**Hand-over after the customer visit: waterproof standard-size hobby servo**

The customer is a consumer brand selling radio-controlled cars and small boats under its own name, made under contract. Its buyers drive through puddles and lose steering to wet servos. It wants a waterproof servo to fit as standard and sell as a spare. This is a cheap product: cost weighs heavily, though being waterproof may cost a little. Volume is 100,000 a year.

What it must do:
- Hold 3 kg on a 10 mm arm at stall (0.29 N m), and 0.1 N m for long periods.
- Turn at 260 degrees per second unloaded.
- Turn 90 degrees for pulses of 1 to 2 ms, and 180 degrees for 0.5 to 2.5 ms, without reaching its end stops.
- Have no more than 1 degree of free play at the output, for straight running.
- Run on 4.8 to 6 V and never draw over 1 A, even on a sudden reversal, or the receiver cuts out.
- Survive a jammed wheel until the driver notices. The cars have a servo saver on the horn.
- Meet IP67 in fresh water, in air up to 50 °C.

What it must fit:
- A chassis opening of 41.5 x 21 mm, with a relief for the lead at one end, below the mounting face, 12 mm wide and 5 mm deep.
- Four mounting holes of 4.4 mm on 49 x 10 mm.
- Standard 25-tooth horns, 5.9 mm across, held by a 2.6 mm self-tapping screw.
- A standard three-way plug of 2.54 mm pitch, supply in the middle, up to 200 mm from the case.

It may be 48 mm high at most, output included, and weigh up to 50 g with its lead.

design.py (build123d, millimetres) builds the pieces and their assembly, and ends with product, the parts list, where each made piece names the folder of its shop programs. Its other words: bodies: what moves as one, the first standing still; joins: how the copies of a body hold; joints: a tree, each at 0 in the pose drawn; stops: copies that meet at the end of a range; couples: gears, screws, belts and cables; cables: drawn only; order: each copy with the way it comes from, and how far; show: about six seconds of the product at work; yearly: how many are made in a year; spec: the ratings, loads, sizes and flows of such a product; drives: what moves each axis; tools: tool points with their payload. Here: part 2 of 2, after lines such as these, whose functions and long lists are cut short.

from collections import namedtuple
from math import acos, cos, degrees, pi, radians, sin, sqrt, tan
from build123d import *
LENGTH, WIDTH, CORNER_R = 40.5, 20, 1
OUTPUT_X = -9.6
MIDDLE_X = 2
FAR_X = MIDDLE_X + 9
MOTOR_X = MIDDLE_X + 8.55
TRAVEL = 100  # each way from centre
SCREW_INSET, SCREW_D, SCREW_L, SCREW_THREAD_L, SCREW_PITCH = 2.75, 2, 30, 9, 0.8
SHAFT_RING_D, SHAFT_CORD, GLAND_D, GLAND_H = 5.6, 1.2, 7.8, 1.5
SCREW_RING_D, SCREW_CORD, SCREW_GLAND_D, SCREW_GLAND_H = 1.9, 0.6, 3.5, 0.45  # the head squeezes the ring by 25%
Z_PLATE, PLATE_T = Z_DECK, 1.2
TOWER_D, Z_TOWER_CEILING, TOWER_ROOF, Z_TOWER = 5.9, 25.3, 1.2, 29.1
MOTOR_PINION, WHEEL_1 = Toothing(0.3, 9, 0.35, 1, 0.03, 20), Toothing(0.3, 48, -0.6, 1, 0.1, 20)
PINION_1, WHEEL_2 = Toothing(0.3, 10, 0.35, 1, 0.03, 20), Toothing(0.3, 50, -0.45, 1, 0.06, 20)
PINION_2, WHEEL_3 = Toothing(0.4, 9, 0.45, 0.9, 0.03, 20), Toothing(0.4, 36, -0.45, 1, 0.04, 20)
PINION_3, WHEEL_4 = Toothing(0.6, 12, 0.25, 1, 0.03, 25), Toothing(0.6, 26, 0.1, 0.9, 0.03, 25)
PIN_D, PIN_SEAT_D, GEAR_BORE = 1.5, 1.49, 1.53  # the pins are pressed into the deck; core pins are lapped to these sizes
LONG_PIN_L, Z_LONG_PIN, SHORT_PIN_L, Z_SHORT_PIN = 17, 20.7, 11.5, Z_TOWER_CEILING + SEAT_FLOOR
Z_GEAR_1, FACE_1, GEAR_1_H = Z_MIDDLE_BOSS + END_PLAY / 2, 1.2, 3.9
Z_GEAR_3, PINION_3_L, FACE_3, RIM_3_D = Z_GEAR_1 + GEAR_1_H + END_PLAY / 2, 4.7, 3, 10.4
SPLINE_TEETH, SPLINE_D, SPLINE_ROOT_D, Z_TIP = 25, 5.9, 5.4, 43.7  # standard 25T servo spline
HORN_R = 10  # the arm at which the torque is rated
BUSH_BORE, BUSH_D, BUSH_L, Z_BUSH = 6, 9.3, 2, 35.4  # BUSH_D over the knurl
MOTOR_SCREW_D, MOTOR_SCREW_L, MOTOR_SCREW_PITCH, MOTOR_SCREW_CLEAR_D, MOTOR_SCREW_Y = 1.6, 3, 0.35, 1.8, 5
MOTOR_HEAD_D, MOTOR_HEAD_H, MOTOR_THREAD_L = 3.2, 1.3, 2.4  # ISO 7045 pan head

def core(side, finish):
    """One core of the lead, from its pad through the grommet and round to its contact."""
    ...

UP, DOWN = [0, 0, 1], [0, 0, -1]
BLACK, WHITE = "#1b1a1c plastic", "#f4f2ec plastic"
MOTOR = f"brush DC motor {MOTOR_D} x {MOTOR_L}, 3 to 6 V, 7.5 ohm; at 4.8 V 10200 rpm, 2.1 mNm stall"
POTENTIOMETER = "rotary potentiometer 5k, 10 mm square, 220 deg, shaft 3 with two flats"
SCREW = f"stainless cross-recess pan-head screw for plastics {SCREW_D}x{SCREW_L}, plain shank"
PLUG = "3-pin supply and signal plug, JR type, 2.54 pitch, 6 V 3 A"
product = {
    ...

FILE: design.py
    "pieces": {
        "Gear cover": {"folder": "gear_cover", "material": "PA6-GF30", "finish": BLACK},
        "Gear deck": {"folder": "gear_deck", "material": "PA6-GF30", "finish": BLACK},
        "Middle case": {"folder": "middle_case", "material": "aluminium 6063-T6", "finish": "aluminium"},
        "Bottom cover": {"folder": "bottom_cover", "material": "PA6-GF30", "finish": BLACK},
        "Label": {"folder": "label", "material": "PET", "finish": "#100f12 plastic"},
        "Case gasket": {"folder": "case_gasket", "material": "silicone", "finish": "red rubber"},
        "Grommet": {"folder": "grommet", "material": "rubber NBR", "finish": "black rubber"},
        "Control board": {"folder": "control_board", "material": "FR4", "finish": "green plastic"},
        "Motor pinion": {"folder": "motor_pinion", "material": "brass C360", "finish": "brass"},
        "First gear": {"folder": "first_gear", "material": "PA6", "finish": WHITE},
        "Second gear": {"folder": "second_gear", "material": "acetal (POM)", "finish": WHITE},
        "Third gear": {"folder": "third_gear", "material": "PA6-GF30", "finish": WHITE},
        "Output gear": {"folder": "output_gear", "material": "acetal (POM)", "finish": WHITE},
        "Output bush": {"folder": "output_bush", "material": "sintered bronze", "finish": "bronze"},
        "Motor": {"bought": MOTOR, "material": "steel", "finish": "zinc steel", "grams": 10,
                  "threads": [{"male": False, "d": MOTOR_SCREW_D, "pitch": MOTOR_SCREW_PITCH, "from": [0, y, 0], "to": [0, y, -MOTOR_THREAD_L]}
                              for y in (-MOTOR_SCREW_Y, MOTOR_SCREW_Y)]},
        "Motor rotor": {"bought": MOTOR, "material": "steel", "finish": "steel", "grams": 4},
        "Motor screw": {"bought": f"ISO7045 M{MOTOR_SCREW_D}x{MOTOR_SCREW_L}", "finish": "zinc steel"},
        "Potentiometer": {"bought": POTENTIOMETER, "material": "PBT-GF30", "finish": "black plastic", "grams": 1.2},
        "Potentiometer shaft": {"bought": POTENTIOMETER, "material": "PBT-GF30", "finish": "black plastic", "grams": 0.3},
        "Long pin": {"bought": f"hardened ground dowel pin {PIN_D}x{LONG_PIN_L}", "material": "stainless steel 420", "finish": "steel"},
        "Short pin": {"bought": f"hardened ground dowel pin {PIN_D}x{SHORT_PIN_L}", "material": "stainless steel 420", "finish": "steel"},
        "Shaft O-ring": {"bought": f"ORING {SHAFT_RING_D}x{SHAFT_CORD}", "material": "rubber NBR"},
        "Screw O-ring": {"bought": f"ORING {SCREW_RING_D}x{SCREW_CORD}", "material": "rubber NBR"},
        "Case screw": {"bought": SCREW, "material": "stainless steel 304", "finish": "stainless steel",
                       "threads": [{"male": True, "d": SCREW_D, "pitch": -SCREW_PITCH, "from": [0, 0, SCREW_THREAD_L - SCREW_L], "to": [0, 0, -SCREW_L]}]},
        "Plug": {"bought": PLUG, "material": "PA6", "finish": "black plastic", "grams": 0.25},
        "Plug contact": {"bought": PLUG, "material": "brass C260", "finish": "gold", "grams": 0.08},
    },
    "bodies": {
        "case": ["Gear deck-1"],
        "output": ["Output gear-1", "Potentiometer shaft-1"],  # keyed by the flats, which crush ribs grip
        "third gear": ["Third gear-1"],
        "second gear": ["Second gear-1"],
        "first gear": ["First gear-1"],
        "rotor": ["Motor rotor-1", "Motor pinion-1"],
    },
    "joins": [
        ["Motor pinion-1", "Motor rotor-1", "press"],
        ["Output bush-1", "Gear cover-1", "press"],  # knurled, and caught between the cover's shoulder and the gear's collar
        ["Long pin-1", "Gear deck-1", "press"],  # each to the floor of its seat; the cover's sockets hold the upper ends
        ["Short pin-1", "Gear deck-1", "press"],
        ["Potentiometer-1", "Gear deck-1", "snap"],
        ["Motor-1", "Control board-1", "solder"],
        ["Potentiometer-1", "Control board-1", "solder"],
        ["Label-1", "Gear cover-1", "glue"],  # by its own adhesive back
    ],
    "joints": [
        # The range is from stop to stop. Pulses of 1 to 2 ms command +-45 deg of it, and 0.5 to 2.5 ms +-90 deg, 10 short of the stops
        {"name": "output", "type": "hinge", "on": "case", "moves": "output", "at": [OUTPUT_X, 0, Z_BUSH], "axis": UP, "range": [-TRAVEL, TRAVEL]},
        {"name": "third gear", "type": "hinge", "on": "case", "moves": "third gear", "at": [MIDDLE_X, 0, Z_GEAR_3 + PINION_3_L], "axis": UP},
        {"name": "second gear", "type": "hinge", "on": "case", "moves": "second gear", "at": [FAR_X, 0, Z_TOWER + 2], "axis": UP},
        {"name": "first gear", "type": "hinge", "on": "case", "moves": "first gear", "at": [MIDDLE_X, 0, Z_GEAR_1 + FACE_1], "axis": UP},
        {"name": "rotor", "type": "hinge", "on": "case", "moves": "rotor", "at": [MOTOR_X, 0, Z_PLATE], "axis": UP},
    ],
    "stops": [{"joint": "output", "at": end, "between": ["Output gear-1", "Gear cover-1"]} for end in (-TRAVEL, TRAVEL)],
    "couples": [
        {"follows": "third gear", "drive": "output", "ratio": -WHEEL_4.teeth / PINION_3.teeth, "between": ["Third gear-1", "Output gear-1"]},
        {"follows": "second gear", "drive": "third gear", "ratio": -WHEEL_3.teeth / PINION_2.teeth, "between": ["Second gear-1", "Third gear-1"]},
        {"follows": "first gear", "drive": "second gear", "ratio": -WHEEL_2.teeth / PINION_1.teeth, "between": ["First gear-1", "Second gear-1"]},
        {"follows": "rotor", "drive": "first gear", "ratio": -WHEEL_1.teeth / MOTOR_PINION.teeth, "between": ["Motor pinion-1", "First gear-1"]},
    ],
    # The board limits the current to 0.64 A, which holds the motor to 4.8 V at stall: 2.1 mN m x 231 x 0.6 = 0.29 N m, a third of it
    # for long, and 0.36 N m with the train at its best (0.75). 10200 rpm / 231 = 265 deg/s, or 0.23 s per 60 deg
    "drives": [{"joint": "output", "by": ["Motor-1", "Motor rotor-1"], "rated": 0.1, "peak": 0.29, "speed": 260, "brake": False}],
    "tools": [{"on": "Output gear-1", "at": [OUTPUT_X + HORN_R, 0, Z_TIP], "payload_kg": 3}],
    # Supply rail: 4.8 to 6 V from the receiver, 0.65 A at stall; plug (3 A), red and black cores (26 AWG), J1 on the board.
    # Reference rail: 2.5 V, 1 mA from the controller U1, for the potentiometer.
    # Command: 1 to 2 ms pulses at 50 Hz on the white core, to U1's input. Without pulses the bridge is off and the motor stops;
    # there is no stop button and no holding brake.
    # Motor: bridge Q3 to Q6 (4 A) with its current limit R13, Q7 and Q8, to M1, where its two tags are soldered into the board,
    # marked tag in pad 2.
    # Potentiometer: three legs soldered at RV1, the wiper to U1's position input; running forward raises its voltage.
    "cables": [core(-1, "black plastic"), core(0, "#d8202c plastic"), core(1, "white plastic")],
    "order": [
        {"put": ["Gear deck-1"]},
        {"put": ["Long pin-1", "Short pin-1"], "from": UP, "travel": 15},
        {"group": "motor", "steps": [
            {"put": ["Motor-1", "Motor rotor-1"]},
            {"put": ["Motor pinion-1"], "from": UP, "travel": 6}]},
        {"put": ["@motor"], "from": DOWN, "travel": 12},
        {"put": ["Motor screw-1", "Motor screw-2"], "from": UP, "travel": 18},
        # The potentiometer is pushed home by its body, in the open
        {"put": ["Potentiometer-1", "Potentiometer shaft-1"], "from": DOWN, "travel": 22},
        {"put": ["Case gasket-2"], "from": DOWN, "travel": 22},
        # The saddles carry a film of heat-sink paste, which is not drawn
        {"put": ["Middle case-1"], "from": DOWN, "travel": 22},
        # The lead comes with its plug and grommet on it; its tinned ends go through the slot first
        {"put": ["Grommet-1"], "from": [-1, 0, 0], "travel": 8},
        {"put": ["Plug-1", "Plug contact-1", "Plug contact-2", "Plug contact-3"], "from": UP, "travel": 8},
        # The board stops on the motor's feet; tags, legs and cores are soldered last, where they stand
        {"put": ["Control board-1"], "from": DOWN, "travel": 8},
        # The potentiometer is centred by a 1.5 ms pulse; the gears go in greased
        {"put": ["First gear-1"], "from": UP, "travel": 16},
        {"put": ["Second gear-1"], "from": UP, "travel": 16},
        {"put": ["Output gear-1"], "from": UP, "travel": 16},
        {"put": ["Third gear-1"], "from": UP, "travel": 20},
        {"put": ["Case gasket-3"], "from": UP, "travel": 32},
        {"group": "cover", "steps": [
            {"put": ["Gear cover-1"]},
            {"put": ["Shaft O-ring-1"], "from": DOWN, "travel": 18},
            {"put": ["Output bush-1"], "from": DOWN, "travel": 18}]},
        {"put": ["@cover"], "from": UP, "travel": 55},
        # Turned over: trimmer RV2 brings the output to mid-travel at 1.5 ms, then the base is closed
        {"group": "base", "steps": [
            {"put": ["Bottom cover-1"]},
            {"put": ["Case gasket-1"], "from": UP, "travel": 8}]},
        {"put": ["@base"], "from": DOWN, "travel": 55},
        # Each O-ring is slid over a thimble onto its screw, and comes in under the head
        *[{"group": f"screw {k}", "steps": [
            {"put": [f"Case screw-{k}"]},
            {"put": [f"Screw O-ring-{k}"], "from": UP, "travel": 32}]} for k in range(1, 5)],
        *[{"put": [f"@screw {k}"], "from": DOWN, "travel": 70} for k in range(1, 5)],
        {"put": ["Label-1"], "from": UP, "travel": 65},
    ],
    "show": [
        {"move": {"output": 45}, "seconds": 0.8},
        {"move": {"output": -45}, "seconds": 1.2},
        {"move": {"output": 90}, "seconds": 1.4},
        {"move": {"output": -90}, "seconds": 1.7},
        {"move": {"output": 0}, "seconds": 1},
    ],
    "spec": {
        "grams": 42,
        "size": [None, WIDTH, Z_TIP],
        "volts": 6, "watts": 4.8,  # the motor stalled on the full supply; the current limit keeps it under this
        "ip": 67,
        "loads": [{"joint": "output", "newton_metres": 0.36}, {"on": "Output gear-1", "newtons": 29, "way": [0, 1, 0], "at": [OUTPUT_X, 0, Z_TIP - 2]}],
    },
}
